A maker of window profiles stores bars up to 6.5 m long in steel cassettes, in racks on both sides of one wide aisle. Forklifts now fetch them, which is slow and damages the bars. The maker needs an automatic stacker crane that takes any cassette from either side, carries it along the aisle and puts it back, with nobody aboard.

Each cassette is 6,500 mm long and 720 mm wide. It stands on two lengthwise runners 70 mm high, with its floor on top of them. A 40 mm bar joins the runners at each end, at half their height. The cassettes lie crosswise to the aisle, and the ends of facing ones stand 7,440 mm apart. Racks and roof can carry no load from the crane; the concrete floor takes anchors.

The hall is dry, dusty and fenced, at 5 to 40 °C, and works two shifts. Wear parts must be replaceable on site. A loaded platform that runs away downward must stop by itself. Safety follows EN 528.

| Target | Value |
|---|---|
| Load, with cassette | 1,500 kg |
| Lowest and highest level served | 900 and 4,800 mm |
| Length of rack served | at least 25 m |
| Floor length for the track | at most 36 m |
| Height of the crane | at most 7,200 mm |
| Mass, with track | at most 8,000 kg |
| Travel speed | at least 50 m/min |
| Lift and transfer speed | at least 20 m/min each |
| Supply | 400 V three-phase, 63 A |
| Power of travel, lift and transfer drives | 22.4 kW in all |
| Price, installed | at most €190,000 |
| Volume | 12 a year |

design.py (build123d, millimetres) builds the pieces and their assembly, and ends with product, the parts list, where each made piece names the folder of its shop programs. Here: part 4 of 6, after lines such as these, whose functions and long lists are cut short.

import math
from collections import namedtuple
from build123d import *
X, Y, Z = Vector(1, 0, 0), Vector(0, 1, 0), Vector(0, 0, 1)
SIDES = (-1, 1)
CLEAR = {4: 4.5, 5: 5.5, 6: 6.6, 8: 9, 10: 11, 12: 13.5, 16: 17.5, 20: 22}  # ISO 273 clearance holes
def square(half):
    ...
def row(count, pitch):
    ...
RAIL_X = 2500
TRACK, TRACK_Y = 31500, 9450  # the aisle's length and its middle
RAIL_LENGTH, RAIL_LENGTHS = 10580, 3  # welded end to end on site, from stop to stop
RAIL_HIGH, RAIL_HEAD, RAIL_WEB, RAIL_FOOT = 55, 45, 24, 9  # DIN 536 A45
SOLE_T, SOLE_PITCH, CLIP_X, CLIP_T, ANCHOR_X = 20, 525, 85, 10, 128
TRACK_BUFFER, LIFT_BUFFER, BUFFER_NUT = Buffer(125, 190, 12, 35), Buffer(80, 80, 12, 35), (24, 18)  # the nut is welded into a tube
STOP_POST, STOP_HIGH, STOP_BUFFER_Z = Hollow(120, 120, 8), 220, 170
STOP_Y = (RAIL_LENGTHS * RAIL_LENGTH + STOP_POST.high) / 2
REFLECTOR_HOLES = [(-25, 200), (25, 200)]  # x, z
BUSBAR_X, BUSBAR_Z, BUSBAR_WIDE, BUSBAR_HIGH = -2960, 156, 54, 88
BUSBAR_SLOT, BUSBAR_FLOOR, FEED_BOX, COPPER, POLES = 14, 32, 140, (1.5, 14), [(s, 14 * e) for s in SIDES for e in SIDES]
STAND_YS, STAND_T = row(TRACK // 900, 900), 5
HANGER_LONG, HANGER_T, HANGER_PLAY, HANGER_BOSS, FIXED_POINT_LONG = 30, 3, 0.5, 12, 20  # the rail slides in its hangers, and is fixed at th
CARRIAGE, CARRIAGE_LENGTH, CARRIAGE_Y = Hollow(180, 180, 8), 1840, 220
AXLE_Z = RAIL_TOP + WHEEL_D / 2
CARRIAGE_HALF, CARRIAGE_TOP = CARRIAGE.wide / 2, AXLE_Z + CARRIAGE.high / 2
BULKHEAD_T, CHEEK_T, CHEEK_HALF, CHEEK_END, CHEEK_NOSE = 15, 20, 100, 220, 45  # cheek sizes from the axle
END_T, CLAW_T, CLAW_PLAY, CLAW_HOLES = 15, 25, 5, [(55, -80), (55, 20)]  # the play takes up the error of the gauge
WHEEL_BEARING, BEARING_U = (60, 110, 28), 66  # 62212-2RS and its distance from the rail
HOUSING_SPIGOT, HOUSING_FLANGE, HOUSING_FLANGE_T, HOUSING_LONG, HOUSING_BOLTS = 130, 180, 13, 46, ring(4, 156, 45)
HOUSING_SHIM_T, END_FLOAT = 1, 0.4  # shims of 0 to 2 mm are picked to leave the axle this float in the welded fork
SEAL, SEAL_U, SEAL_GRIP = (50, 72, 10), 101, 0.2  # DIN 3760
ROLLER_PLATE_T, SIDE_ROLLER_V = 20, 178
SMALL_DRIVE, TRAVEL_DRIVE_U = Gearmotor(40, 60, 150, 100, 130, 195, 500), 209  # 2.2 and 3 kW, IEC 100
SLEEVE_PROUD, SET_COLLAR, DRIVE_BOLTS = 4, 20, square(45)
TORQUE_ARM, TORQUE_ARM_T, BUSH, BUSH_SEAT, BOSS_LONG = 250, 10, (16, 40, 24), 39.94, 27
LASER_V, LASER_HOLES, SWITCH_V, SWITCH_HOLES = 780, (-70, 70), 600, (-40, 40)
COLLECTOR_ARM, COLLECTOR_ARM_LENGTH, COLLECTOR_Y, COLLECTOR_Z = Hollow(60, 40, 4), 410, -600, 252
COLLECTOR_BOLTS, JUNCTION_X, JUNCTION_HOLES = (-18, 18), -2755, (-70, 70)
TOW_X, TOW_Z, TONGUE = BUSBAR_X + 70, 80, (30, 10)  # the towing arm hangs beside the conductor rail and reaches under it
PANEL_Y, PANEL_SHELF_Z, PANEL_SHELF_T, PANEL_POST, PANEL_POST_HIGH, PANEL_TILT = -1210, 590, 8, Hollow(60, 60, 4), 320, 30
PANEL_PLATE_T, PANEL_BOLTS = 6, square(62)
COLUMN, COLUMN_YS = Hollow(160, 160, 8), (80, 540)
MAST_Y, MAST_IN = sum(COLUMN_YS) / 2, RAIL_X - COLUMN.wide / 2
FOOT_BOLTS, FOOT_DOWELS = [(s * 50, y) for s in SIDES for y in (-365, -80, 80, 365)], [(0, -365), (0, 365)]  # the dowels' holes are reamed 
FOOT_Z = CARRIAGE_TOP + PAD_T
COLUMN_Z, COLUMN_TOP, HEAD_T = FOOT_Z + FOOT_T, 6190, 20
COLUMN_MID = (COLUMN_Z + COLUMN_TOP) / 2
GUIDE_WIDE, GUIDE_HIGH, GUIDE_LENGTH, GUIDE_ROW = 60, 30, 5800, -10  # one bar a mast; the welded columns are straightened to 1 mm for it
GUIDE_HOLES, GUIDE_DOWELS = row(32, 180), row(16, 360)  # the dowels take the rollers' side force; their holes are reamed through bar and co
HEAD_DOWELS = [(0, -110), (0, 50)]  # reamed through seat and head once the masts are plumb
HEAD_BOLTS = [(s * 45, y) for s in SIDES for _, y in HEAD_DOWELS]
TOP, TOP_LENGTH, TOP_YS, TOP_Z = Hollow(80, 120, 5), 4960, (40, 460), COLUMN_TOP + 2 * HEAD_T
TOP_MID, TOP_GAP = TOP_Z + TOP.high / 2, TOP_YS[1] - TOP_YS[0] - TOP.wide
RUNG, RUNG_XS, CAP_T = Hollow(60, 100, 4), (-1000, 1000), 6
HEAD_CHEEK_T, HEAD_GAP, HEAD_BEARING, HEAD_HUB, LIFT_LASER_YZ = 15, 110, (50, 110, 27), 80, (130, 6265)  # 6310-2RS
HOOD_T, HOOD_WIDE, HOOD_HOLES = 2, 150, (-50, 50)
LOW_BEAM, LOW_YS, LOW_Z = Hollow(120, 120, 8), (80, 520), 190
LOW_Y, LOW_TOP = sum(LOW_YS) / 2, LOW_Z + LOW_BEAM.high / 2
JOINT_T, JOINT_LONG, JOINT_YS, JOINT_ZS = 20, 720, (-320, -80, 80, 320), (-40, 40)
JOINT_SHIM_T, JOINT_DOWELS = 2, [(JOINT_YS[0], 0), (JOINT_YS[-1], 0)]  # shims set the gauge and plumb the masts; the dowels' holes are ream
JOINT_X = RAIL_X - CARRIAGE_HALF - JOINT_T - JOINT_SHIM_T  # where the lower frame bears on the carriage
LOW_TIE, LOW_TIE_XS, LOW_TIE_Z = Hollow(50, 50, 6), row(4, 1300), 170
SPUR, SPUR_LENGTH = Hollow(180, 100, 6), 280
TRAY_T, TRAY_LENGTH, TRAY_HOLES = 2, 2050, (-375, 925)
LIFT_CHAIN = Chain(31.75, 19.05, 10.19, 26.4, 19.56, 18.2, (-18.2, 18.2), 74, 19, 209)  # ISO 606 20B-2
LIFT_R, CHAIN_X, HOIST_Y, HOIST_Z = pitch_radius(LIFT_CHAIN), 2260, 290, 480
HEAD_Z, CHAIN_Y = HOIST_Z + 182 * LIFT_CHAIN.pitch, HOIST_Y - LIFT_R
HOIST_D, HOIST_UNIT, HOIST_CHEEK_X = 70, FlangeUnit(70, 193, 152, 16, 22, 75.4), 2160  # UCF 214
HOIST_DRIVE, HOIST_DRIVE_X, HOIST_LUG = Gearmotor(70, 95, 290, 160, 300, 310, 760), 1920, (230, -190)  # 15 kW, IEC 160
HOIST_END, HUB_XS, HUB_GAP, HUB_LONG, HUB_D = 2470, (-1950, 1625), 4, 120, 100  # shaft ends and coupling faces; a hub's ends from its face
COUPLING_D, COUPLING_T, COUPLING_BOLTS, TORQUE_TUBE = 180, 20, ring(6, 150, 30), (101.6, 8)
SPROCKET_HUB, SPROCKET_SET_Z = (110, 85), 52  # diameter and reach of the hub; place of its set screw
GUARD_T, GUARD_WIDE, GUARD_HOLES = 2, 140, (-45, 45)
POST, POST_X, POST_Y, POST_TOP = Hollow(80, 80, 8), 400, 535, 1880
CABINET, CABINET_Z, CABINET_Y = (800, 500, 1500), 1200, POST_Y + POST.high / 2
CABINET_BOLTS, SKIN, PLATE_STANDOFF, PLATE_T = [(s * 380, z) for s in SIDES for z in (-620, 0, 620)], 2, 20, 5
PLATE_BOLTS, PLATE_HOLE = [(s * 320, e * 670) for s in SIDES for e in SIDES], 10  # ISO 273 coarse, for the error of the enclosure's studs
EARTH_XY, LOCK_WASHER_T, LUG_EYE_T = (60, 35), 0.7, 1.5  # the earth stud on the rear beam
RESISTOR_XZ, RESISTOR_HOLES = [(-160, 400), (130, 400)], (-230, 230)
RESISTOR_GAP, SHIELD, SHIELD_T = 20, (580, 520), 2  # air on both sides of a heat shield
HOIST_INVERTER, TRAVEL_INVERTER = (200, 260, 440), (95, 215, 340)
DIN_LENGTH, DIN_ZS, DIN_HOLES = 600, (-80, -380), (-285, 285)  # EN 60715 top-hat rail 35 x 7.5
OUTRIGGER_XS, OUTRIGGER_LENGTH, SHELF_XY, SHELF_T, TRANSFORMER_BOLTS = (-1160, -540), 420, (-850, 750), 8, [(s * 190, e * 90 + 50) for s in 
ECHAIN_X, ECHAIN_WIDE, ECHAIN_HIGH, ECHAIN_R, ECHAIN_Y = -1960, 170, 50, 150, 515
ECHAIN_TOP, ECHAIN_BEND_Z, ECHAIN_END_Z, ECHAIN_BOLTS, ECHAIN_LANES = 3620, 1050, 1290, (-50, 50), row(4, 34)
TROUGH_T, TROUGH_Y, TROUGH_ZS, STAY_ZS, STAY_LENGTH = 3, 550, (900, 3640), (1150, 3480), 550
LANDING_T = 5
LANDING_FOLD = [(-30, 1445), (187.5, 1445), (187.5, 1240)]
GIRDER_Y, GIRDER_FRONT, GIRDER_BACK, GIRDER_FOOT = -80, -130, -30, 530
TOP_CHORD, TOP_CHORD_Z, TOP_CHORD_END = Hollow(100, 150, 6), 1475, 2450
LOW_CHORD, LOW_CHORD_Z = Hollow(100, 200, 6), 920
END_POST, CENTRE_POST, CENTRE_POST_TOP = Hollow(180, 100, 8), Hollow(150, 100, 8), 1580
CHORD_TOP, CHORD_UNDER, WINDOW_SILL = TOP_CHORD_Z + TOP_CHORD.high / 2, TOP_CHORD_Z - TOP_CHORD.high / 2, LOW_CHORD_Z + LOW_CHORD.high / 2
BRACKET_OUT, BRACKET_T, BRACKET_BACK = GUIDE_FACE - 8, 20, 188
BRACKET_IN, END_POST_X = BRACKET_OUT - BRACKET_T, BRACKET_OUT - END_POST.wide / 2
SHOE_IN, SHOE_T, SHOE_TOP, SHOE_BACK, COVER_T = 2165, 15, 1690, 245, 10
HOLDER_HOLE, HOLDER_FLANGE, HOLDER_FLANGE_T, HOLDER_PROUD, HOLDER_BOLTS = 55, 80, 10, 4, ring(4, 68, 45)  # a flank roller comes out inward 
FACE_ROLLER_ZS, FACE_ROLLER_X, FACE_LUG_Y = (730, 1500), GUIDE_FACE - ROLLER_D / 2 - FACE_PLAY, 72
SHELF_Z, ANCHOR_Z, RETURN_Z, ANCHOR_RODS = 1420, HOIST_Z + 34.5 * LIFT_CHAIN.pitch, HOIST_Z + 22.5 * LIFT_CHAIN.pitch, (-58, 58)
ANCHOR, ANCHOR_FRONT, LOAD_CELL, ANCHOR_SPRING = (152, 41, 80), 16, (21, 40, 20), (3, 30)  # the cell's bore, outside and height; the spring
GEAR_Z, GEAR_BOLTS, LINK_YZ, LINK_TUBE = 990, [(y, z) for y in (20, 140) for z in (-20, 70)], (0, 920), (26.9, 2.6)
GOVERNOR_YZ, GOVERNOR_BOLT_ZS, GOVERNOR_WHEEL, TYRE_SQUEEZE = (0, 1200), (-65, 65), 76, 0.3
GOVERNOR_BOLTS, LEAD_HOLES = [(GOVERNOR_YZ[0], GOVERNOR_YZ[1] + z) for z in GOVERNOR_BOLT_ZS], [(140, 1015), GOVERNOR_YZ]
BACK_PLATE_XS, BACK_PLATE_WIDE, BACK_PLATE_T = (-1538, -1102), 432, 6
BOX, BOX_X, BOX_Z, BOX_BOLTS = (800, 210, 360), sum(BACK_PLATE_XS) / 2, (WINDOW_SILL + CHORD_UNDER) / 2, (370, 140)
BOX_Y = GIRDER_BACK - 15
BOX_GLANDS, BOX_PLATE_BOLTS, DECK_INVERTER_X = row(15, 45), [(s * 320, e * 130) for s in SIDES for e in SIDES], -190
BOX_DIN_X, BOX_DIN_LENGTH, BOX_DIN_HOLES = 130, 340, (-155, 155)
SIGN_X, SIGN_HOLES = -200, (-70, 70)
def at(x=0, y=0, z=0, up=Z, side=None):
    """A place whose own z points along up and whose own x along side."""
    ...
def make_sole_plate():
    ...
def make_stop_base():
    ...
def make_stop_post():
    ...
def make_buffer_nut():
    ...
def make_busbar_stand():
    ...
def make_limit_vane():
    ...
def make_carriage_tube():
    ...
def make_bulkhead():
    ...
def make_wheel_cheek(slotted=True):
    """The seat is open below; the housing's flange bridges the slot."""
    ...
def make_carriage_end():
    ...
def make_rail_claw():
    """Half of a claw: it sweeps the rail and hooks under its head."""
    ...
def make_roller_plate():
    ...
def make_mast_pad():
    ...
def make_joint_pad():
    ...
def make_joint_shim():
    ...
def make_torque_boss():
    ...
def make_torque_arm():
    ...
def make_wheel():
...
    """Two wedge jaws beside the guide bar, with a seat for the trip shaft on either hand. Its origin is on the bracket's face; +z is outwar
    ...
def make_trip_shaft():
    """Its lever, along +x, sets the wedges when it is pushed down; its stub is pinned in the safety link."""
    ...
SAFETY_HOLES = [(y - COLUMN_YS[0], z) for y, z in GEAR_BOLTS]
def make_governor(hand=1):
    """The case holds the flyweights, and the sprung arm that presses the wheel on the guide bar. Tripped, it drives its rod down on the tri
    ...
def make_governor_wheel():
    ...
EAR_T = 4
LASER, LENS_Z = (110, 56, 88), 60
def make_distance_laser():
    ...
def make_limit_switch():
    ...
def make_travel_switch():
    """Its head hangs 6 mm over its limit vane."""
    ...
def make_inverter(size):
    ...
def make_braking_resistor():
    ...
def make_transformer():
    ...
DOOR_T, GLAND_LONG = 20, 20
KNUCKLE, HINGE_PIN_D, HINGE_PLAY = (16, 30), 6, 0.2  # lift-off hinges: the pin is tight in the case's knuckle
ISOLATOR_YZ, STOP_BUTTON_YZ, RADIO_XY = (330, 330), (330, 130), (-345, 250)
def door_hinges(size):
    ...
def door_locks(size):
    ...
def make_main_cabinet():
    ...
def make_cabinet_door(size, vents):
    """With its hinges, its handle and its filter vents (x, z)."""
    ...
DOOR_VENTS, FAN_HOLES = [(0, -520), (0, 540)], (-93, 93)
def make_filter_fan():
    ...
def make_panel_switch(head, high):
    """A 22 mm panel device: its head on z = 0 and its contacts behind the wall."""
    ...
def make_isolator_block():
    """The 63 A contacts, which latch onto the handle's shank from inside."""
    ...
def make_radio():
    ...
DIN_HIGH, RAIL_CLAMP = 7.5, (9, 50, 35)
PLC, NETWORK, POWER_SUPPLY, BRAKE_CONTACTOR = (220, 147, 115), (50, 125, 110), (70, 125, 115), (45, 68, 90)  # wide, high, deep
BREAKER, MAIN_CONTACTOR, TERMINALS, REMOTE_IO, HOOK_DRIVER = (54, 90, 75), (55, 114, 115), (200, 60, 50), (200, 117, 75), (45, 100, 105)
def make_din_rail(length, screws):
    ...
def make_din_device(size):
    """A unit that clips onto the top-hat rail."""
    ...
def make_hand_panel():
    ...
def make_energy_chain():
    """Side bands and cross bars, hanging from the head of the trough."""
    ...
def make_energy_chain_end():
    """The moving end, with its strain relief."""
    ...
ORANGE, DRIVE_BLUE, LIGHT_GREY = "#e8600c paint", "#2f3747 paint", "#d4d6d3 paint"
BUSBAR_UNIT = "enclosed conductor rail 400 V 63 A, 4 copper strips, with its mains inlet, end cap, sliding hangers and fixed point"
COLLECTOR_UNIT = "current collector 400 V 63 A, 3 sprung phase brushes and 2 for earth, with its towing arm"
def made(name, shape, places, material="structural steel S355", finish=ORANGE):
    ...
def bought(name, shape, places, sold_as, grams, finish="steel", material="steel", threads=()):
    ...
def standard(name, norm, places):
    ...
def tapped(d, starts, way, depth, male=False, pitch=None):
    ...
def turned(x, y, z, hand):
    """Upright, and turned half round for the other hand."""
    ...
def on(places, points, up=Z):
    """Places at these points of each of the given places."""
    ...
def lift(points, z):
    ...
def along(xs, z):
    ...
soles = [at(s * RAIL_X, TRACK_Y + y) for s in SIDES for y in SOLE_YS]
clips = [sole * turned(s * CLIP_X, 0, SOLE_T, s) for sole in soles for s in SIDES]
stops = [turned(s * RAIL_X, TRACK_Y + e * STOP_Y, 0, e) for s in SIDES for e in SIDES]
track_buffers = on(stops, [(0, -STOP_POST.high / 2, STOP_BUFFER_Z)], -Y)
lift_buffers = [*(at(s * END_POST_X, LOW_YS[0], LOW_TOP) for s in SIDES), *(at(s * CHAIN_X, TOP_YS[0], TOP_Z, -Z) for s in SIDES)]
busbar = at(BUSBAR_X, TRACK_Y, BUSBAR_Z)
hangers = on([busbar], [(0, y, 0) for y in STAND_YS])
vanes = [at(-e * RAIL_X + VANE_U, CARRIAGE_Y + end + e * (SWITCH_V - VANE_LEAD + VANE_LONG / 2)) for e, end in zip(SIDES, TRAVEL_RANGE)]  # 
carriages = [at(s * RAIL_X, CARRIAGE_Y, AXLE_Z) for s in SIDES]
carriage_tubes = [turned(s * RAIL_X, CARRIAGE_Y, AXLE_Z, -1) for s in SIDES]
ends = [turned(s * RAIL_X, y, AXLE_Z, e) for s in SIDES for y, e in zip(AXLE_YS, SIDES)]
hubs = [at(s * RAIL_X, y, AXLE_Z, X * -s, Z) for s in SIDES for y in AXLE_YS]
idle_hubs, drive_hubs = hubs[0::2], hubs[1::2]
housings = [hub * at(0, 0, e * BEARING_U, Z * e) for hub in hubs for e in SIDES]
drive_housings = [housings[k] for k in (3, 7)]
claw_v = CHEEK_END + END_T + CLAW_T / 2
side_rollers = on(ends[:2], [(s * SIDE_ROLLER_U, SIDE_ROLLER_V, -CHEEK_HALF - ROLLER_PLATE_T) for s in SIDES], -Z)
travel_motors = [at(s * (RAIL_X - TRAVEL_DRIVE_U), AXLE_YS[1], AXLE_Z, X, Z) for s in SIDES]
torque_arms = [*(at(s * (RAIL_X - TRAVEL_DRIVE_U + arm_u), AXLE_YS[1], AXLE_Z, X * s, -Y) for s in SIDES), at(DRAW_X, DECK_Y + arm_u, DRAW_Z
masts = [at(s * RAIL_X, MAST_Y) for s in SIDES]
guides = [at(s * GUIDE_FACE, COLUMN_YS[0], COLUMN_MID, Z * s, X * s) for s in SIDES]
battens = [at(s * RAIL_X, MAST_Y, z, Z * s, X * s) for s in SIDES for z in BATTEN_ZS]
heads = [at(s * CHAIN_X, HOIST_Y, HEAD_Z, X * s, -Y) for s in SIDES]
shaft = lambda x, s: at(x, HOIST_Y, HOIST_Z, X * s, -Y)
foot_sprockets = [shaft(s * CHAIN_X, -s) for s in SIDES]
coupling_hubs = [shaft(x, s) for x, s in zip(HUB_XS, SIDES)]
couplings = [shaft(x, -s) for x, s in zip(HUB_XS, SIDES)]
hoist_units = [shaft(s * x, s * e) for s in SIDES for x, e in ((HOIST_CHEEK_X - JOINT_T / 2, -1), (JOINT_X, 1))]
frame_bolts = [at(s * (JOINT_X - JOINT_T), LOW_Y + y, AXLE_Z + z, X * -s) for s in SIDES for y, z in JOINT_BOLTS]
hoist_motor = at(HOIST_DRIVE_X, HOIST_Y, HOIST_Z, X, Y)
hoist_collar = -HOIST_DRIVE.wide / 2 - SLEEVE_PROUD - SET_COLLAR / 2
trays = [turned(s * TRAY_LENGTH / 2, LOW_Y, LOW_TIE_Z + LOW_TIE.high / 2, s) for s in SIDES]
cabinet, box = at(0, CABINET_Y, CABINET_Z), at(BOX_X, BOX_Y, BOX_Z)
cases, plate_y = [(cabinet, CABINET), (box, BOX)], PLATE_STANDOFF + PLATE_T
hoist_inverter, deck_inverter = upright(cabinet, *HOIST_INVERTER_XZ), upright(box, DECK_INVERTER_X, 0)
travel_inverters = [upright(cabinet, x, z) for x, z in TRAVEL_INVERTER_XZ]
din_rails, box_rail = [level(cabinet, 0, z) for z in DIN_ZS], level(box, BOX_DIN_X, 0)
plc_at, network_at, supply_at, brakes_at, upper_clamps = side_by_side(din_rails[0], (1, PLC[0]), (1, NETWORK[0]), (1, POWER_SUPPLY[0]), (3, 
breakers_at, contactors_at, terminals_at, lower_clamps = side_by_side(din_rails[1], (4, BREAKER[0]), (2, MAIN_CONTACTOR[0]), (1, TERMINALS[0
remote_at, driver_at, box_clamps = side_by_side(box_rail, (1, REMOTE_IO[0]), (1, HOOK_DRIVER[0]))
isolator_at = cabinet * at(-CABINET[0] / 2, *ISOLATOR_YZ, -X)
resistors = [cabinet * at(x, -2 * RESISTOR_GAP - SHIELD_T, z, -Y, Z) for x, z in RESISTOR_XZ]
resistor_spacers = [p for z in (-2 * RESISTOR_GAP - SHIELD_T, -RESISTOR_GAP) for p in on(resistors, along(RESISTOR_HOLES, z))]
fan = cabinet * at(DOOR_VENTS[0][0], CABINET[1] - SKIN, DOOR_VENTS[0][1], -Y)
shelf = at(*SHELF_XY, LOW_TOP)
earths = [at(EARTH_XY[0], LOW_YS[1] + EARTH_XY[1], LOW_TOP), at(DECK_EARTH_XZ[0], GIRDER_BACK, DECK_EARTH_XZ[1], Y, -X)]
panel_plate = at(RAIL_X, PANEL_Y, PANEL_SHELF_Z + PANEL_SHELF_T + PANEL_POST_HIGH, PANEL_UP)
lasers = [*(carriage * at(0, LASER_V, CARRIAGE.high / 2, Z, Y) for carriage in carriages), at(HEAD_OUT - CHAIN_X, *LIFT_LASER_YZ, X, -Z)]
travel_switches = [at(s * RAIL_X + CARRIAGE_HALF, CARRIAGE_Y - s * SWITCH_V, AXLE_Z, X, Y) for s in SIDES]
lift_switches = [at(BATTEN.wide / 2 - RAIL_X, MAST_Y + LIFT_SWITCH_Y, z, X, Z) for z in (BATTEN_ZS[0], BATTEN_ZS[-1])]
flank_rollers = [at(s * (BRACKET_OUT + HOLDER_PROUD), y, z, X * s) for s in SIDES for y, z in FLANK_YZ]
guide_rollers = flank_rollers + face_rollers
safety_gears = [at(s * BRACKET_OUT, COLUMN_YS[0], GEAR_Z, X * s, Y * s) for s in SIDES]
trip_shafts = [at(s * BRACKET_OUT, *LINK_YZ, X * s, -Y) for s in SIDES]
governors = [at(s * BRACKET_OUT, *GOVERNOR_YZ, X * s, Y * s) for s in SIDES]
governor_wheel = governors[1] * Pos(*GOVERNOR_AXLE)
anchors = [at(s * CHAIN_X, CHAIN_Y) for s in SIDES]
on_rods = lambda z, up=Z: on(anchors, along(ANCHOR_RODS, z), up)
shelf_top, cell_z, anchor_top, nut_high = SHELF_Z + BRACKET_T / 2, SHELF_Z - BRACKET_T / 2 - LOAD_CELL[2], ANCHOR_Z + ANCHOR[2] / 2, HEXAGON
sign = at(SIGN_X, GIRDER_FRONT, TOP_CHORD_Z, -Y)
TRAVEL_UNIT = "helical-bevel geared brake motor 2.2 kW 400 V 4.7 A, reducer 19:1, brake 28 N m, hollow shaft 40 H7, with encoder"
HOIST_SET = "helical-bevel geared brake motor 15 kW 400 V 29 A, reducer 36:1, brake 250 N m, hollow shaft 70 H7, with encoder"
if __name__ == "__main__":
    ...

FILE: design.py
    DRAW_SET = "helical-bevel geared brake motor 3 kW 400 V 6.4 A, reducer 26:1, brake 28 N m, hollow shaft 40 H7, with absolute encoder"
    HOOK_SET = "planetary geared DC motor 24 V 30 W, 100:1, 6 N m, with brake and end switches"
    ROLLER, IDLER = "NUKRE 52 track roller bearing on an eccentric stud", "idler sprocket 16B-1 z17 with sealed ball bearing, bore 20"
    WHEEL_SET, HEAD_SET = "62212-2RS C3 sealed ball bearing 60 x 110 x 28", "6310-2RS C3 sealed ball bearing 50 x 110 x 27"
    LIFT_SET, DRAW_CHAIN_SET = "ISO 606 20B-2 roller chain, 170 kN, with long pins in its end links", "ISO 606 16B-1 roller chain, 60 kN, with attachment link"
    COUPLING_SET = "half gear coupling for a floating shaft, 3500 N m, 1 degree, long hub with bore 70 H7 and keyway, greased"
    GEAR_SET = "wedge safety gear for a 60 mm guide, 30 kN, with trip shaft, return spring and switch"
    GOVERNOR_SET = "pair of overspeed governors, left and right, that trip at 0.6 m/s, the right one with switch; each tyred wheel is on an arm sprung with 100 N and 8 mm of travel"
    DUCT_SET, CELL = "sheet steel cable duct 100 x 40 with clip-on lid", "photocell 24 V with swivel head and background suppression"
    ECHAIN, CASE, BOX_CASE = "energy chain 170 x 50, R 150, with end brackets, their steel nuts and strain relief", "sheet steel enclosure 800 x 1500 x 500 with glands, filter mats and an earthed door", "sheet steel enclosure 800 x 360 x 210 with glands and an earthed door"
    gearbox_threads = [t for s in SIDES for t in tapped(10, lift(DRIVE_BOLTS, s * SMALL_DRIVE.wide / 2), Z * -s, 20)]
    stud_thread = tapped(20, [(0, 0, -18)], -Z, 23, True, 1.5)
    buffer_thread, panel_thread = lambda size: tapped(size.stud, [(0, 0, 0)], -Z, size.stud_long, True), tapped(22, [(0, 0, 0)], -Z, 12, True)
    cabinet_threads = (tapped(8, [(x, PLATE_STANDOFF, z) for x, z in PLATE_BOLTS], -Y, 16) + tapped(6, [(x, 0, z + dz) for x, z in RESISTOR_XZ for dz in RESISTOR_HOLES], Y, 12)
                       + tapped(22, [(-CABINET[0] / 2, y, z) for y, z in (ISOLATOR_YZ, STOP_BUTTON_YZ)], X, 8) + tapped(22, [(*RADIO_XY, CABINET[2] / 2)], -Z, 8) + tapped(6, door_locks(CABINET), -Y, 10))
    STEEL, C45, ZINC, BLACK = "alloy steel 42CrMo4", "steel C45", "zinc steel", "blackened steel"  # 42CrMo4 is bought quenched and tempered
    SHEET, PLASTIC = "steel DC01", "PC-ABS V0"

    assembly = Compound(children=[
        *made("Sole plate", make_sole_plate(), soles, "mild steel S235", ZINC),  # Sole plate
        *bought("Floor rail", make_floor_rail(), [at(s * RAIL_X, TRACK_Y + y, SOLE_T) for s in SIDES for y in row(RAIL_LENGTHS, RAIL_LENGTH)], "DIN 536 A45 crane rail", 234000, BLACK),  # Floor rail
        *bought("Rail clip", make_rail_clip(), clips, "forged rail clip for A45, M16", 380, ZINC),  # Rail clip
        *standard("Clip bolt", "ISO4017 M16x35", on(clips, [(0, 0, RAIL_FOOT + CLIP_T)])),  # Clip bolt
        *made("Stop base", make_stop_base(), stops),  # Stop base
        *made("Stop post", make_stop_post(), on(stops, [(0, 0, SOLE_T)])),  # Stop post
        *made("Buffer nut", make_buffer_nut(), track_buffers + lift_buffers),  # Buffer nut
        *bought("Track buffer", make_buffer(TRACK_BUFFER), track_buffers, "cellular polyurethane buffer 125 x 190, M12, 2.2 kJ", 1600, "black rubber", "TPU", buffer_thread(TRACK_BUFFER)),  # Track buffer
        *bought("Reflector", make_reflector(), [at(s * RAIL_X, TRACK_Y + STOP_Y + STOP_POST.high / 2) for s in SIDES], "laser reflector plate 150 x 250", 400, "white plastic", "aluminium"),  # Reflector
        *standard("Reflector screw", "ISO4762 M6x12", on(stops[1::2], [(x, STOP_POST.high / 2 + 4, z) for x, z in REFLECTOR_HOLES], Y)),  # Reflector screw
        *made("Busbar stand", make_busbar_stand(), [at(BUSBAR_X - HANGER_BACK, TRACK_Y + y) for y in STAND_YS], "mild steel S235", ZINC),  # Busbar stand
        *bought("Conductor rail", make_conductor_rail(), [busbar], BUSBAR_UNIT, 51000, "#3f8068 plastic", "PVC", tapped(40, [(0, TRACK / 2 + FEED_BOX, 0)], -Y, 14, pitch=1.5)),  # Conductor rail
        *bought("Conductor strip", make_contact(COPPER[0], COPPER_YS[1] - COPPER_YS[0], COPPER[1]), on([busbar], [(s * (BUSBAR_SLOT + COPPER[0] / 2), sum(COPPER_YS) / 2, z) for s, z in POLES]),
                BUSBAR_UNIT, 5850, "copper", "copper"),  # Conductor strip
        *bought("Mains gland", make_mains_gland(), on([busbar], [(0, TRACK / 2 + FEED_BOX, 0)], Y), "cable gland M40 with strain relief", 60, "grey plastic", "PA6 V0", tapped(40, [(0, 0, 0)], -Z, 12, True, 1.5)),  # Mains gland

        *bought("Sliding hanger", make_sliding_hanger(), hangers, BUSBAR_UNIT, 230, ZINC, threads=tapped(8, [(-HANGER_BACK, 0, 0)], X, HANGER_BOSS - 1)),  # Sliding hanger
        *bought("Fixed point", make_rail_collar(0, FIXED_POINT_LONG), on([busbar], [(0, e * (HANGER_LONG + FIXED_POINT_LONG) / 2, 0) for e in SIDES]), BUSBAR_UNIT, 110, ZINC),  # Fixed point
        *bought("Conductor cap", make_conductor_cap(), on([busbar], [(0, -TRACK / 2, 0)]), BUSBAR_UNIT, 60, "grey plastic", "PVC"),  # Conductor cap
        *standard("Busbar bolt", "ISO4017 M8x14", on(hangers, [(-HANGER_BACK - STAND_T, 0, 0)], -X)),  # Busbar bolt
        *made("Limit vane", make_limit_vane(), vanes, "mild steel S235", LIGHT_GREY),  # Limit vane

        *made("Carriage tube", make_carriage_tube(), carriage_tubes),  # Carriage tube
        *made("Bulkhead", make_bulkhead(), on(carriages, [(0, e * (CARRIAGE_LENGTH + BULKHEAD_T) / 2, 0) for e in SIDES])),  # Bulkhead
        *made("Wheel cheek", make_wheel_cheek(), on(ends, along([s * (CARRIAGE_HALF - CHEEK_T / 2) for s in SIDES], 0))),  # Wheel cheek
        *made("Carriage end", make_carriage_end(), on(ends, [(0, CHEEK_END + END_T / 2, 0)])),  # Carriage end
        *made("Roller plate", make_roller_plate(), on(ends[:2], [(0, SIDE_ROLLER_V, -CHEEK_HALF - ROLLER_PLATE_T)])),  # Roller plate
        *made("Mast pad", make_mast_pad(), on(masts, [(0, 0, CARRIAGE_TOP)])),  # Mast pad
        *made("Joint pad", make_joint_pad(), [at(s * (JOINT_X + JOINT_SHIM_T + JOINT_T / 2), LOW_Y, AXLE_Z) for s in SIDES]),  # Joint pad
        *made("Joint shim", make_joint_shim(), [at(s * (JOINT_X + JOINT_SHIM_T / 2), LOW_Y, AXLE_Z + z) for s in SIDES for z in JOINT_ZS], SHEET, "steel"),  # Joint shim
        *made("Torque boss", make_torque_boss(), on(torque_arms, [(TORQUE_ARM, 0, BUSH[2] / 2 + BOSS_LONG)], -Z)),  # Torque boss
        *made("Rail claw", make_rail_claw(), [end * turned(0, claw_v, 0, s) for end in ends for s in SIDES]),  # Rail claw
        *standard("Claw bolt", "ISO4017 M12x40", on(ends, [(s * u, claw_v + CLAW_T / 2, z) for s in SIDES for u, z in CLAW_HOLES], Y)),  # Claw bolt
        *made("Wheel", make_wheel(), hubs, STEEL, "steel"),  # Wheel
        *made("Idle axle", make_idle_axle(), idle_hubs, STEEL, "steel"),  # Idle axle
        *made("Drive axle", make_drive_axle(), drive_hubs, STEEL, "steel"),  # Drive axle
        *bought("Wheel bearing inner", make_bearing_inner(WHEEL_BEARING), housings, WHEEL_SET, 560),  # Wheel bearing inner
        *bought("Wheel bearing outer", make_bearing_outer(WHEEL_BEARING), housings, WHEEL_SET, 410),  # Wheel bearing outer
        *made("Bearing housing", make_bearing_housing(), housings, C45),  # Bearing housing
        *made("Housing shim", make_housing_shim(), on(housings, [(0, 0, HOUSING_NECK - HOUSING_SHIM_T)]), SHEET, "steel"),  # Housing shim
        *standard("Housing screw", "ISO4762 M12x30", on(housings, lift(HOUSING_BOLTS, HOUSING_NECK + HOUSING_FLANGE_T))),  # Housing screw
        *bought("Shaft seal", make_shaft_seal(), on(drive_housings, [(0, 0, SEAL_U - BEARING_U)]), "DIN 3760 radial lip seal 50 x 72 x 10", 35, "black rubber", "rubber NBR"),  # Shaft seal
        *bought("Sealing cap", make_sealing_cap(), on([h for k, h in enumerate(housings) if k % 4 < 3], [(0, 0, SEAL_U - BEARING_U)]), "sealing cap 72 x 10", 40, "black rubber", "rubber NBR"),  # Sealing cap
        *bought("Side roller stud", make_roller_stud(), side_rollers, ROLLER, 230, threads=stud_thread),  # Side roller stud
        *bought("Side roller", make_roller_ring(), side_rollers, ROLLER, 240),  # Side roller
        *standard("Side roller nut", "ISO4032 M20x1.5", on(side_rollers, [(0, 0, -ROLLER_PLATE_T)], -Z)),  # Side roller nut
        *bought("Travel gearmotor", make_small_gearmotor(), travel_motors, TRAVEL_UNIT, 47000, DRIVE_BLUE, "cast iron", gearbox_threads),  # Travel gearmotor
        *bought("Travel output", make_hollow_shaft(SMALL_DRIVE), on(drive_hubs, [(0, 0, TRAVEL_DRIVE_U)]), TRAVEL_UNIT, 5000),  # Travel output
        *bought("Travel key", make_key(SMALL_DRIVE.bore, LONG_KEY), on(drive_hubs, [(0, 0, TRAVEL_DRIVE_U - 15)]), "DIN 6885 A key 12 x 8 x 110", 81),  # Travel key
        *made("End disc", make_end_disc(), on(drive_hubs, [(0, 0, TRAVEL_DRIVE_U + SLEEVE_HALF)]) + on(heads, [(0, 0, HEAD_OUT)]), "mild steel S235", ZINC),  # End disc
        *standard("End screw", "ISO4017 M12x30", on(drive_hubs, [(0, 0, TRAVEL_DRIVE_U + SLEEVE_HALF + END_DISC_T)]) + on(heads, [(0, 0, HEAD_OUT + END_DISC_T)])),  # End screw
        *made("Torque arm", make_torque_arm(), torque_arms),  # Torque arm
        *standard("Arm bolt", "ISO4017 M10x25", on(torque_arms, lift(DRIVE_BOLTS, TORQUE_ARM_T / 2))),  # Arm bolt
        *bought("Rubber bush", make_rubber_bush(), on(torque_arms, [(TORQUE_ARM, 0, BUSH[2] / 2)], -Z), "steel-sleeved rubber bush 16 x 40 x 24", 110, BLACK),  # Rubber bush
        *standard("Bush bolt", "ISO4017 M16x45", on(torque_arms, [(TORQUE_ARM, 0, -BUSH[2] / 2)], -Z)),  # Bush bolt
        *made("Collector arm", make_collector_arm(), [at(COLLECTOR_ARM_X, COLLECTOR_Y, COLLECTOR_Z)]),  # Collector arm
        *bought("Towing arm", make_towing_arm(), [at(TOW_X, COLLECTOR_Y, COLLECTOR_UNDER)], COLLECTOR_UNIT, 850, ZINC, threads=tapped(8, along(COLLECTOR_BOLTS, 0), -Z, 18)),  # Towing arm
        *bought("Current collector", make_current_collector(), [at(BUSBAR_X, COLLECTOR_Y, BUSBAR_Z)], COLLECTOR_UNIT, 900, "black plastic", "PA6-GF30 V0"),  # Current collector
        *bought("Collector brush", make_contact(*BRUSH), [at(BUSBAR_X + s * (BUSBAR_SLOT - BRUSH[0] / 2), COLLECTOR_Y + y, BUSBAR_Z + z) for s, y, z in BRUSHES], COLLECTOR_UNIT, 35, "copper", "copper"),  # Collector brush
        *standard("Collector bolt", "ISO4762 M8x20", [at(TOW_X + x, COLLECTOR_Y, COLLECTOR_UNDER + COLLECTOR_ARM.wall) for x in COLLECTOR_BOLTS]),  # Collector bolt
        *bought("Junction box", make_junction_box(), [at(JUNCTION_X, COLLECTOR_Y - COLLECTOR_ARM.wide / 2, COLLECTOR_Z)], "terminal box 400 V 63 A, IP65", 900, "#9a9c9b plastic", "PC V0", tapped(6, along(JUNCTION_HOLES, 0), -Y, 14)),  # Junction box
        *standard("Junction screw", "ISO4762 M6x16", [at(JUNCTION_X + x, COLLECTOR_Y - COLLECTOR_ARM.wide / 2 + COLLECTOR_ARM.wall, COLLECTOR_Z, Y) for x in JUNCTION_HOLES]),  # Junction screw
        *made("Panel gusset", make_panel_gusset(), [at(RAIL_X + s * (CARRIAGE_HALF - CHEEK_T / 2), PANEL_ROOT_Y, PANEL_ROOT_Z) for s in SIDES]),  # Panel gusset
        *made("Panel shelf", make_panel_shelf(), [at(RAIL_X, PANEL_Y, PANEL_SHELF_Z)]),  # Panel shelf
        *made("Panel post", make_panel_post(), [at(RAIL_X, PANEL_Y, PANEL_SHELF_Z + PANEL_SHELF_T)]),  # Panel post
        *made("Panel plate", make_panel_plate(), [panel_plate]),  # Panel plate
        *bought("Hand panel", make_hand_panel(), on([panel_plate], [(0, 0, PANEL_PLATE_T)]), "mobile operator panel 24 V with stop button and enabling switch, in its holder", 2500, "#dfe3e6 plastic", PLASTIC, tapped(6, lift(PANEL_BOLTS, 0), Z, 16)),  # Hand panel
        *standard("Panel screw", "ISO4762 M6x20", on([panel_plate], lift(PANEL_BOLTS, 0), -Z)),  # Panel screw

        *made("Front beam", make_front_beam(), [at(0, LOW_YS[0], LOW_Z)]),  # Front beam
        *made("Rear beam", make_rear_beam(), [at(0, LOW_YS[1], LOW_Z)]),  # Rear beam
        *made("Low tie", make_low_tie(), [at(x, LOW_Y, LOW_TIE_Z) for x in LOW_TIE_XS]),  # Low tie
        *made("Frame end", make_frame_end(), [at(s * (JOINT_X - JOINT_T / 2), HOIST_Y, HOIST_Z) for s in SIDES]),  # Frame end
        *standard("Frame washer", "ISO7089 M16", frame_bolts),  # Frame washer
        *standard("Frame bolt", "ISO4017 M16x40", on(frame_bolts, [(0, 0, WASHER[16][2])])),  # Frame bolt
        *standard("Frame dowel", "ISO2338 16x40", [at(s * (JOINT_X + JOINT_T), LOW_Y + y, AXLE_Z + z, X * -s) for s in SIDES for y, z in JOINT_DOWELS]),  # Frame dowel
        *made("Hoist cheek", make_hoist_cheek(), [at(s * HOIST_CHEEK_X, HOIST_Y, HOIST_Z) for s in SIDES]),  # Hoist cheek
        *made("Centre spur", make_centre_spur(), [at(0, LOW_YS[0] - (LOW_BEAM.wide + SPUR_LENGTH) / 2, LOW_Z)]),  # Centre spur
        *made("Spur cap", make_spur_cap(), [at(0, LOW_YS[0] - (LOW_BEAM.wide + COVER_T) / 2 - SPUR_LENGTH, LOW_Z)]),  # Spur cap
        *made("Torque lug", make_torque_lug(), [at(HOIST_DRIVE_X + (LUG_WIDE + JOINT_T) / 2, HOIST_Y + HOIST_LUG[0], HOIST_Z + HOIST_LUG[1])]),  # Torque lug
        *bought("Earth lock washer", make_lock_washer(), earths, "serrated lock washer DIN 6798 A 6.4", 0.3, "zinc steel"),  # Earth lock washer
        *bought("Earth lug", make_earth_lug(), on(earths, [(0, 0, LOCK_WASHER_T)]), "ring cable lug 10 mm2 for M6", 8, "copper", "copper"),  # Earth lug
        *standard("Earth stud", "ISO4762 M6x10", on(earths, [(0, 0, LOCK_WASHER_T + LUG_EYE_T)])),  # Earth stud
        *made("Cabinet post", make_cabinet_post(), [at(s * POST_X, POST_Y, LOW_TOP) for s in SIDES]),  # Cabinet post
        *made("Post cap", make_post_cap(), [at(s * POST_X, POST_Y, POST_TOP) for s in SIDES]),  # Post cap
        *made("Post gusset", make_post_gusset(), [turned(s * (POST_X - POST.wide / 2), POST_Y, LOW_TOP, -s) for s in SIDES]),  # Post gusset
        *made("Outrigger", make_outrigger(), [at(x, LOW_YS[1] + LOW_BEAM.wide / 2, LOW_TOP - LOW_TIE.high / 2) for x in OUTRIGGER_XS]),  # Outrigger
        *made("Transformer shelf", make_transformer_shelf(), [shelf]),  # Transformer shelf
        *made("Cable tray", make_cable_tray(), trays, "galvanised steel DX51D", ZINC),  # Cable tray
        *standard("Tray screw", "ISO7380 M6x10", on(trays, along(TRAY_HOLES, TRAY_T))),  # Tray screw
        *bought("Lift buffer", make_buffer(LIFT_BUFFER), lift_buffers, "cellular polyurethane buffer 80 x 80, M12", 400, "black rubber", "TPU", buffer_thread(LIFT_BUFFER)),  # Lift buffer

        *made("Mast foot", make_mast_foot(), on(masts, [(0, 0, FOOT_Z)])),  # Mast foot
        *made("Front column", make_front_column(), [at(s * RAIL_X, COLUMN_YS[0], COLUMN_MID, Z * s, X * s) for s in SIDES]),  # Front column
        *made("Rear column", make_rear_column(), [at(s * RAIL_X, COLUMN_YS[1], COLUMN_MID) for s in SIDES]),  # Rear column
        *made("Batten", make_batten(), battens),  # Batten
        *made("Mast head", make_mast_head(), on(masts, [(0, 0, COLUMN_TOP)])),  # Mast head
        *made("Lifting eye", make_lifting_eye(), [turned(s * (RAIL_X + COLUMN.wide / 2), COLUMN_YS[1], COLUMN_TOP - 90, s) for s in SIDES]),  # Lifting eye
        *made("Trough stay", make_trough_stay(), [at(-MAST_IN, TROUGH_Y + LOW_TIE.wide / 2, z) for z in STAY_ZS]),  # Trough stay
        *standard("Foot bolt", "ISO4017 M20x50", on(masts, lift(FOOT_BOLTS, COLUMN_Z))),  # Foot bolt
        *standard("Foot dowel", "ISO2338 16x50", on(masts, lift(FOOT_DOWELS, CARRIAGE_TOP + 5))),  # Foot dowel
        *made("Guide bar", make_guide_bar(), guides, STEEL, "steel"),  # Guide bar
        *standard("Guide screw", "ISO10642 M10x40", on(guides, [(0.3, GUIDE_ROW, z) for z in GUIDE_HOLES], -X)),  # Guide screw
        *standard("Guide dowel", "ISO2338 12x36", on(guides, [(GUIDE_HIGH + COLUMN.wall, GUIDE_ROW, z) for z in GUIDE_DOWELS], -X)),  # Guide dowel
        *made("Top seat", make_top_seat(), on(masts, [(0, 0, COLUMN_TOP + HEAD_T)])),  # Top seat
        *standard("Head bolt", "ISO4017 M16x40", on(masts, lift(HEAD_BOLTS, TOP_Z))),  # Head bolt
        *standard("Head dowel", "ISO2338 16x40", on(masts, lift(HEAD_DOWELS, COLUMN_TOP))),  # Head dowel
        *made("Top beam", make_top_beam(), [at(0, y, TOP_MID) for y in TOP_YS]),  # Top beam
        *made("Top cap", make_top_cap(), [at(s * (TOP_LENGTH + CAP_T) / 2, y, TOP_MID) for s in SIDES for y in TOP_YS]),  # Top cap
        *made("Top rung", make_top_rung(), [at(x, sum(TOP_YS) / 2, TOP_MID) for x in RUNG_XS]),  # Top rung
        *made("Head cheek", make_head_cheek(), [at(s * CHAIN_X + e * (HEAD_GAP + HEAD_CHEEK_T) / 2, HOIST_Y, HEAD_Z) for s in SIDES for e in SIDES]),  # Head cheek
        *made("Head sprocket", make_head_sprocket(), heads, C45, BLACK),  # Head sprocket
        *bought("Head bearing inner", make_bearing_inner(HEAD_BEARING), [h * at(0, 0, e * (HEAD_HUB / 2 - HEAD_BEARING[2]), Z * e) for h in heads for e in SIDES], HEAD_SET, 620),  # Head bearing inner
        *bought("Head bearing outer", make_bearing_outer(HEAD_BEARING), [h * at(0, 0, e * (HEAD_HUB / 2 - HEAD_BEARING[2]), Z * e) for h in heads for e in SIDES], HEAD_SET, 450),  # Head bearing outer
        *made("Head spacer", make_head_spacer(), [h * at(0, 0, e * (HEAD_HUB / 2 + 0.05), Z * e) for h in heads for e in SIDES], C45, "steel"),  # Head spacer
        *made("Head axle", make_head_axle(), heads, STEEL, "steel"),  # Head axle
        *made("Head hood", make_head_hood(), [at(s * CHAIN_X, 0, TOP_Z + TOP.high) for s in SIDES], SHEET),  # Head hood
        *standard("Hood screw", "ISO7380 M5x8", [at(s * CHAIN_X + x, y, TOP_Z + TOP.high + HOOD_T) for s in SIDES for x in HOOD_HOLES for y in TOP_YS]),  # Hood screw

        *made("Hoist stub shaft", make_hoist_stub_shaft(), [shaft(-HOIST_END, 1)], C45, "steel"),  # Hoist stub shaft
        *made("Hoist drive shaft", make_hoist_drive_shaft(), [shaft(HOIST_END, -1)], C45, "steel"),  # Hoist drive shaft
        *made("Foot sprocket", make_foot_sprocket(), foot_sprockets, C45, BLACK),  # Foot sprocket
        *bought("Sprocket key", make_key(HOIST_D, HOIST_KEY), [shaft(s * SPROCKET_KEY_X, 1) for s in SIDES], "DIN 6885 A key 20 x 12 x 110", 199),  # Sprocket key
        *bought("Hub key", make_key(HOIST_D, HOIST_KEY), on(coupling_hubs, [(0, 0, HUB_KEY_Z)]), "DIN 6885 A key 20 x 12 x 110", 199),  # Hub key
        *bought("Reducer key", make_key(HOIST_D, REDUCER_KEY), [shaft(HOIST_DRIVE_X, 1)], "DIN 6885 A key 20 x 12 x 200", 369),  # Reducer key
        *standard("Sprocket set screw", "ISO4026 M10x20", on(foot_sprockets, [(-HOIST_D / 2 - 20, 0, SPROCKET_SET_Z)], -X)),  # Sprocket set screw
        *bought("Hoist bearing", make_flange_unit(HOIST_UNIT), hoist_units, "UCF 214 flange bearing unit, with grease nipple", 3900, DRIVE_BLUE, "cast iron"),  # Hoist bearing
        *bought("Hoist bearing insert", make_flange_insert(HOIST_UNIT), hoist_units, "UCF 214 flange bearing unit, with grease nipple", 1900, threads=tapped(8, [(-HOIST_D / 2, 0, HOIST_UNIT.high - 7)], -X, 10)),  # Hoist bearing insert
        *standard("Hoist insert screw", "ISO4026 M8x10", on(hoist_units, [(-HOIST_D / 2 - 10, 0, HOIST_UNIT.high - 7)], -X)),  # Hoist insert screw
        *standard("Hoist bearing bolt", "ISO4017 M16x40", on(hoist_units, lift(square(HOIST_UNIT.bolts / 2), HOIST_UNIT.foot))),  # Hoist bearing bolt
        *bought("Hoist gearmotor", make_hoist_gearmotor(), [hoist_motor], HOIST_SET, 265000, DRIVE_BLUE, "cast iron"),  # Hoist gearmotor
        *bought("Hoist output", make_hollow_shaft(HOIST_DRIVE, SET_COLLAR), [shaft(HOIST_DRIVE_X, 1)], HOIST_SET, 25000, threads=tapped(8, [(-HOIST_D / 2, 0, hoist_collar)], -X, 12)),  # Hoist output
        *standard("Output set screw", "ISO4026 M8x12", on([shaft(HOIST_DRIVE_X, 1)], [(-HOIST_D / 2 - 12, 0, hoist_collar)], -X)),  # Output set screw
        *standard("Lug bolt", "ISO4017 M20x70", on([hoist_motor], [(*HOIST_LUG, -LUG_WIDE / 2)], -Z)),  # Lug bolt
        *bought("Coupling hub", make_coupling_hub(), coupling_hubs, COUPLING_SET, 3800, threads=tapped(10, [(-HOIST_D / 2, 0, HUB_SET_Z)], -X, 15)),  # Coupling hub
        *bought("Coupling sleeve", make_coupling_sleeve(), coupling_hubs, COUPLING_SET, 3200, ORANGE),  # Coupling sleeve
        *standard("Hub set screw", "ISO4026 M10x16", on(coupling_hubs, [(-HOIST_D / 2 - 16, 0, HUB_SET_Z)], -X)),  # Hub set screw
        *made("Torque tube", make_torque_tube(), [shaft(sum(HUB_XS) / 2, 1)]),  # Torque tube
        *made("Tube flange", make_tube_flange(), couplings),  # Tube flange
        *standard("Coupling bolt", "ISO4017 M12x55", on(couplings, lift(COUPLING_BOLTS, COUPLING_T))),  # Coupling bolt
        *standard("Coupling nut", "ISO4032 M12", on(couplings, lift(COUPLING_BOLTS, -COUPLING_T), -Z)),  # Coupling nut
        *bought("Lift chain", make_lift_chain(), [at(s * CHAIN_X, HOIST_Y, HOIST_Z, X, Y) for s in SIDES], LIFT_SET, 88000, BLACK),  # Lift chain
        *made("Sprocket guard", make_sprocket_guard(), [at(s * CHAIN_X, 0, LOW_TOP) for s in SIDES], SHEET, "black paint"),  # Sprocket guard
        *standard("Guard screw", "ISO7380 M6x10", [at(s * CHAIN_X + x, LOW_YS[1], LOW_TOP + GUARD_T) for s in SIDES for x in GUARD_HOLES]),  # Guard screw

        *bought("Main cabinet", make_main_cabinet(), [cabinet], CASE, 68000, LIGHT_GREY, threads=cabinet_threads),  # Main cabinet
        *bought("Main cabinet door", make_cabinet_door(CABINET, DOOR_VENTS), [cabinet], CASE, 21000, LIGHT_GREY, threads=tapped(5, [(DOOR_VENTS[0][0] + x, CABINET[1] - SKIN, DOOR_VENTS[0][1]) for x in FAN_HOLES], Y, 8)),  # Main cabinet door
        *standard("Hinge pin", "ISO2338 6x60", [p * Pos(0, 0, -KNUCKLE[1]) for case, size in cases for p in on([case], door_hinges(size))]),  # Hinge pin
        *standard("Door screw", "ISO4762 M6x30", [p * Pos(0, 0, DOOR_T) for case, size in cases for p in on([case], door_locks(size), Y)]),  # Door screw
        *standard("Cabinet bolt", "ISO4762 M8x12", on([cabinet], [(x, SKIN, z) for x, z in CABINET_BOLTS], Y)),  # Cabinet bolt
        *made("Mounting plate", make_mounting_plate(), on([cabinet], [(0, PLATE_STANDOFF, 0)]), "mild steel S235", ZINC),  # Mounting plate
        *standard("Plate screw", "ISO4762 M8x16", on([cabinet], [(x, plate_y, z) for x, z in PLATE_BOLTS], Y) + on([box], [(x, plate_y, z) for x, z in BOX_PLATE_BOLTS], Y)),  # Plate screw
        *bought("Hoist inverter", make_inverter(HOIST_INVERTER), [hoist_inverter], "vector inverter 400 V 15 kW 32 A, 64 A peak, fan-cooled, with torque limit, safe torque off and brake output", 13000, "#33363b plastic", PLASTIC),  # Hoist inverter
        *bought("Travel inverter", make_inverter(TRAVEL_INVERTER), travel_inverters, "vector inverter 400 V 2.2 kW 5.5 A, 11 A peak, with safe torque off, built-in braking resistor and brake output", 4100, "#33363b plastic", PLASTIC),  # Travel inverter
        *standard("Inverter screw", "ISO4762 M5x10", [p for places, size in (([hoist_inverter], HOIST_INVERTER), (travel_inverters, TRAVEL_INVERTER), ([deck_inverter], DECK_INVERTER)) for p in on(places, along(ear_holes(size), EAR_T))]),  # Inverter screw
        *bought("DIN rail", make_din_rail(DIN_LENGTH, DIN_HOLES), din_rails, "EN 60715 top-hat rail 35 x 7.5 x 600", 200, ZINC),  # DIN rail
        *standard("DIN rail screw", "ISO4762 M5x8", on(din_rails, along(DIN_HOLES, 1)) + on([box_rail], along(BOX_DIN_HOLES, 1))),  # DIN rail screw
        *bought("Safety PLC", make_din_device(PLC), plc_at, "safety PLC 24 V with 32 inputs, 16 outputs and Ethernet", 1900, "#4b535c plastic", PLASTIC),  # Safety PLC
        *bought("Ethernet switch", make_din_device(NETWORK), network_at, "Ethernet switch 24 V, 8 ports", 400, "#4b535c plastic", PLASTIC),  # Ethernet switch
        *bought("Power supply", make_din_device(POWER_SUPPLY), supply_at, "power supply 230 V to 24 V 20 A, with electronically fused outputs", 1200, "aluminium", "aluminium"),  # Power supply
        *bought("Brake contactor", make_din_device(BRAKE_CONTACTOR), brakes_at, "contactor 400 V 9 A, coil 24 V, force-guided", 300, "#c9cbc8 plastic", PLASTIC),  # Brake contactor
        *bought("Circuit breaker", make_din_device(BREAKER), breakers_at, "circuit breaker 3 poles 400 V: C40 hoist, C16 travel, C16 platform, D10 control", 380, "white plastic", PLASTIC),  # Circuit breaker
        *bought("Main contactor", make_din_device(MAIN_CONTACTOR), contactors_at, "safety contactor 400 V 65 A, coil 24 V, force-guided", 1100, "#c9cbc8 plastic", PLASTIC),  # Main contactor
        *bought("Terminal block", make_din_device(TERMINALS), terminals_at, "row of terminals with earth terminals, 400 V 76 A", 700, "#8d9094 plastic", "PA6 V0"),  # Terminal block
        *bought("End clamp", make_din_device(RAIL_CLAMP), upper_clamps + lower_clamps + box_clamps, "screw-on end clamp for top-hat rail", 14, "#8d9094 plastic", "PA6 V0"),  # End clamp
        *bought("Filter fan", make_filter_fan(), [fan], "filter fan 24 V 12 W", 700, "black plastic", PLASTIC),  # Filter fan
        *standard("Fan screw", "ISO4762 M5x10", on([fan], along(FAN_HOLES, EAR_T))),  # Fan screw
        *bought("Main isolator", make_panel_switch(66, 40), [isolator_at], "lockable handle of the main isolator", 90, "#c0281e plastic", PLASTIC, panel_thread),  # Main isolator
        *bought("Isolator block", make_isolator_block(), [isolator_at], "main isolator switch 400 V 63 A, 3 poles", 420, "#c9cbc8 plastic", PLASTIC),  # Isolator block
        *bought("Stop button", make_panel_switch(58, 34), on([cabinet], [(-CABINET[0] / 2, *STOP_BUTTON_YZ)], -X), "emergency stop button 24 V, two channels", 90, "#c0281e plastic", PLASTIC, panel_thread),  # Stop button
        *bought("Radio", make_radio(), on([cabinet], [(*RADIO_XY, CABINET[2] / 2)]), "5 GHz radio client 24 V with its antenna", 900, "white plastic", PLASTIC, panel_thread),  # Radio

        *made("Heat shield", make_heat_shield(), on([cabinet], [(SHIELD_XZ[0], -RESISTOR_GAP, SHIELD_XZ[1])], -Y), "galvanised steel DX51D", ZINC),  # Heat shield
        *bought("Resistor spacer", make_ring(CLEAR[6], 14, RESISTOR_GAP), resistor_spacers, "stainless spacer sleeve 6.6 x 14 x 20", 19),  # Resistor spacer
        *bought("Braking resistor", make_braking_resistor(), resistors, "braking resistor 30 ohm 3 kW in a perforated case, with thermal switch", 7500, "#8b8f90 paint"),  # Braking resistor
        *standard("Resistor screw", "ISO4762 M6x55", on(resistors, along(RESISTOR_HOLES, EAR_T))),  # Resistor screw
        *bought("Transformer", make_transformer(), on([shelf], [(0, 50, SHELF_T)]), "control transformer 400 V to 230 V 2.5 kVA, in its case, with a 10 A secondary fuse", 38000, DRIVE_BLUE),  # Transformer
        *standard("Transformer bolt", "ISO4017 M8x12", on([shelf], lift(TRANSFORMER_BOLTS, SHELF_T + EAR_T))),  # Transformer bolt
        *bought("Distance laser", make_distance_laser(), lasers, "laser distance sensor 24 V, 0.1 mm", 800, "#2c5a9a plastic", "aluminium"),  # Distance laser
        *standard("Laser screw", "ISO4762 M6x12", on(lasers, along(LASER_HOLES, EAR_T))),  # Laser screw
        *bought("Travel limit sensor", make_travel_switch(), travel_switches, "inductive safety sensor 24 V", 350, "#d9b310 plastic", PLASTIC),  # Travel limit sensor
        *bought("Lift limit sensor", make_limit_switch(), lift_switches, "inductive safety sensor 24 V, block form", 220, "#d9b310 plastic", PLASTIC),  # Lift limit sensor
        *standard("Sensor screw", "ISO4762 M6x12", on(travel_switches + lift_switches, along(SWITCH_HOLES, EAR_T))),  # Sensor screw
        *made("Chain trough", make_chain_trough(), [at(ECHAIN_X, TROUGH_Y, TROUGH_ZS[0])], SHEET, "#8a3418 paint"),  # Chain trough
        *standard("Trough screw", "ISO7380 M6x10", [at(ECHAIN_X + x, TROUGH_Y - TROUGH_T, z, -Y) for x in ECHAIN_BOLTS for z in STAY_ZS]),  # Trough screw
        *bought("Energy chain", make_energy_chain(), [at(ECHAIN_X, ECHAIN_Y - ECHAIN_R, ECHAIN_BEND_Z)], ECHAIN, 9000, "black plastic", "PA6-GF30", tapped(8, [(x, TROUGH_Y - TROUGH_T - ECHAIN_Y + ECHAIN_R, ECHAIN_FIX_Z - ECHAIN_BEND_Z) for x in ECHAIN_BOLTS], -Y, 16)),  # Energy chain
        *bought("Energy chain end", make_energy_chain_end(), [at(ECHAIN_X, ECHAIN_Y - 2 * ECHAIN_R, ECHAIN_END_Z)], ECHAIN, 500, "black plastic", "PA6-GF30", tapped(8, [(x, LANDING_FOLD[1][0] + LANDING_T / 2 - ECHAIN_Y + 2 * ECHAIN_R, 0) for x in ECHAIN_BOLTS], Y, 12)),  # Energy chain end
        *standard("Energy chain screw", "ISO4762 M8x16", [at(ECHAIN_X + x, y, z, up) for y, z, up in ((TROUGH_Y, ECHAIN_FIX_Z, Y), (LANDING_FOLD[1][0] - LANDING_T / 2, ECHAIN_END_Z, -Y)) for x in ECHAIN_BOLTS]),  # Energy chain screw

        *made("Centre post", make_centre_post(), [at(0, GIRDER_Y, GIRDER_FOOT)]),  # Centre post
        *made("Centre rib", make_centre_rib(), [at(0, GIRDER_FRONT, CENTRE_POST_TOP - 650)]),  # Centre rib
        *made("Lower chord", make_lower_chord(), [at(s * LOW_CHORD_X, GIRDER_Y, LOW_CHORD_Z) for s in SIDES]),  # Lower chord
        *made("End post", make_end_post(), [at(s * END_POST_X, GIRDER_Y, GIRDER_FOOT) for s in SIDES]),  # End post
        *made("Top chord", make_top_chord(), [turned(s * TOP_CHORD_X, GIRDER_Y, TOP_CHORD_Z, -s) for s in SIDES]),  # Top chord
        *made("Chord cap", make_chord_cap(), [*(at(s * (TOP_CHORD_END + CAP_T / 2), GIRDER_Y, TOP_CHORD_Z) for s in SIDES), at(0, GIRDER_Y, CENTRE_POST_TOP + CAP_T / 2, X, Z)]),  # Chord cap
        *made("Lift bracket", make_lift_bracket(), [at(s * (BRACKET_OUT - BRACKET_T / 2), 0, GIRDER_FOOT) for s in SIDES]),  # Lift bracket
        *made("Post foot", make_post_foot(), [at(s * END_POST_X, GIRDER_Y, GIRDER_FOOT - BRACKET_T) for s in SIDES]),  # Post foot
        *made("Shoe cheek", make_shoe_cheek(), [at(s * (SHOE_IN + SHOE_T / 2), 0, CHORD_UNDER) for s in SIDES]),  # Shoe cheek
        *made("Anchor shelf", make_anchor_shelf(), [turned(s * CHAIN_X, CHAIN_Y, SHELF_Z, s) for s in SIDES]),  # Anchor shelf
        *made("Shoe front", make_shoe_front(), [at(s * SHOE_X, GIRDER_FRONT + COVER_T / 2, CHORD_TOP) for s in SIDES]),  # Shoe front
        *made("Shoe lid", make_shoe_lid(), [at(s * SHOE_X, GIRDER_FRONT, SHOE_TOP) for s in SIDES]),  # Shoe lid
        *made("Roller lug", make_roller_lug(), [turned(s * FACE_ROLLER_X, FACE_LUG_Y, z, s) for s in SIDES for z in FACE_ROLLER_ZS]),  # Roller lug
        *made("Link lug", make_link_lug(), [at(0, *LINK_YZ)]),  # Link lug
        *made("Back plate", make_back_plate(), [turned(x, BOX_Y - BACK_PLATE_T / 2, BOX_Z, s) for x, s in zip(BACK_PLATE_XS, SIDES)]),  # Back plate
        *made("Chain landing", make_chain_landing(), [at(ECHAIN_X, 0, ECHAIN_END_Z)], "mild steel S235"),  # Chain landing
        *made("Laser target", make_laser_target(), [at(HEAD_OUT + LENS_Z - CHAIN_X, GIRDER_BACK, CHORD_TOP - 25)]),  # Laser target
        *made("Load plate", make_load_plate(), [sign], "aluminium 5052-H32", "white paint"),  # Load plate
        *standard("Load plate screw", "ISO7380 M5x8", on([sign], along(SIGN_HOLES, 2))),  # Load plate screw
        *made("Roller holder", make_roller_holder(), flank_rollers, C45, BLACK),  # Roller holder
        *standard("Holder screw", "ISO4762 M6x25", on(flank_rollers, lift(HOLDER_BOLTS, -HOLDER_PROUD - BRACKET_T - HOLDER_FLANGE_T), -Z)),  # Holder screw
        *bought("Guide roller stud", make_roller_stud(), guide_rollers, ROLLER, 230, threads=stud_thread),  # Guide roller stud
        *bought("Guide roller", make_roller_ring(), guide_rollers, ROLLER, 240),  # Guide roller
        *standard("Guide roller nut", "ISO4032 M20x1.5", on(guide_rollers, [(0, 0, -ROLLER_PLATE_T)], -Z)),  # Guide roller nut
        *made("Safety link", make_safety_link(), [at(0, *LINK_YZ, X)], "mild steel S235"),  # Safety link
        *bought("Trip shaft", make_trip_shaft(), trip_shafts, GEAR_SET, 330),  # Trip shaft
        *standard("Link pin", "ISO2338 8x30", [at(s * LINK_PIN_X, LINK_YZ[0] - 15, LINK_YZ[1], Y) for s in SIDES]),  # Link pin
        *bought("Safety gear", make_safety_gear(), safety_gears, GEAR_SET, 6700, ZINC, threads=tapped(12, lift(SAFETY_HOLES, 0), Z, 24)),  # Safety gear
        *bought("Governor", make_governor(), governors[1:], GOVERNOR_SET, 2400, ZINC, threads=tapped(12, [(0, z, 0) for z in GOVERNOR_BOLT_ZS], Z, 24)),  # Governor
        *bought("Left governor", make_governor(-1), governors[:1], GOVERNOR_SET, 2550, ZINC, threads=tapped(12, [(0, z, 0) for z in GOVERNOR_BOLT_ZS], Z, 24)),  # Left governor
        *bought("Governor wheel", make_governor_wheel(), [governor_wheel], GOVERNOR_SET, 150, "black rubber", "TPU"),  # Governor wheel
        *standard("Safety gear bolt", "ISO4017 M12x40", on(safety_gears, lift(SAFETY_HOLES, -BRACKET_T), -Z) + [at(s * BRACKET_IN, y, z, X * -s) for s in SIDES for y, z in GOVERNOR_BOLTS]),  # Safety gear bolt
        *made("Chain anchor", make_chain_anchor(), on(anchors, [(0, 0, z) for z in (ANCHOR_Z, RETURN_Z)]), STEEL, BLACK),  # Chain anchor
        *bought("Chain pin", make_chain_pin(LIFT_CHAIN, ANCHOR_PIN_LONG), on(anchors, [(0, 0, z) for z in LIFT_PIN_ZS], X), LIFT_SET, 61),  # Chain pin
        *standard("Anchor rod", "ROD M20x550", on_rods(anchor_top + 45)),  # Anchor rod
        *bought("Anchor spring", make_ring(ANCHOR_SPRING[1] - 2 * ANCHOR_SPRING[0], ANCHOR_SPRING[1], ANCHOR_Z - ANCHOR[2] / 2 - shelf_top), on_rods(shelf_top),
                "compression spring 3 x 30, 125 free, 11 active coils, ground ends", 62, material="spring steel"),  # Anchor spring
        *bought("Load cell", make_ring(*LOAD_CELL), on_rods(cell_z), "ring load cell 20 kN for M20, with amplifier 24 V", 140, material="stainless steel"),  # Load cell
        *standard("Anchor nut", "ISO4032 M20", on_rods(anchor_top) + on_rods(cell_z, -Z)),  # Anchor nut
        *standard("Anchor lock nut", "ISO4032 M20", on_rods(anchor_top + nut_high) + on_rods(cell_z - nut_high, -Z) + on_rods(RETURN_Z + ANCHOR[2] / 2 + nut_high, -Z)),  # Anchor lock nut
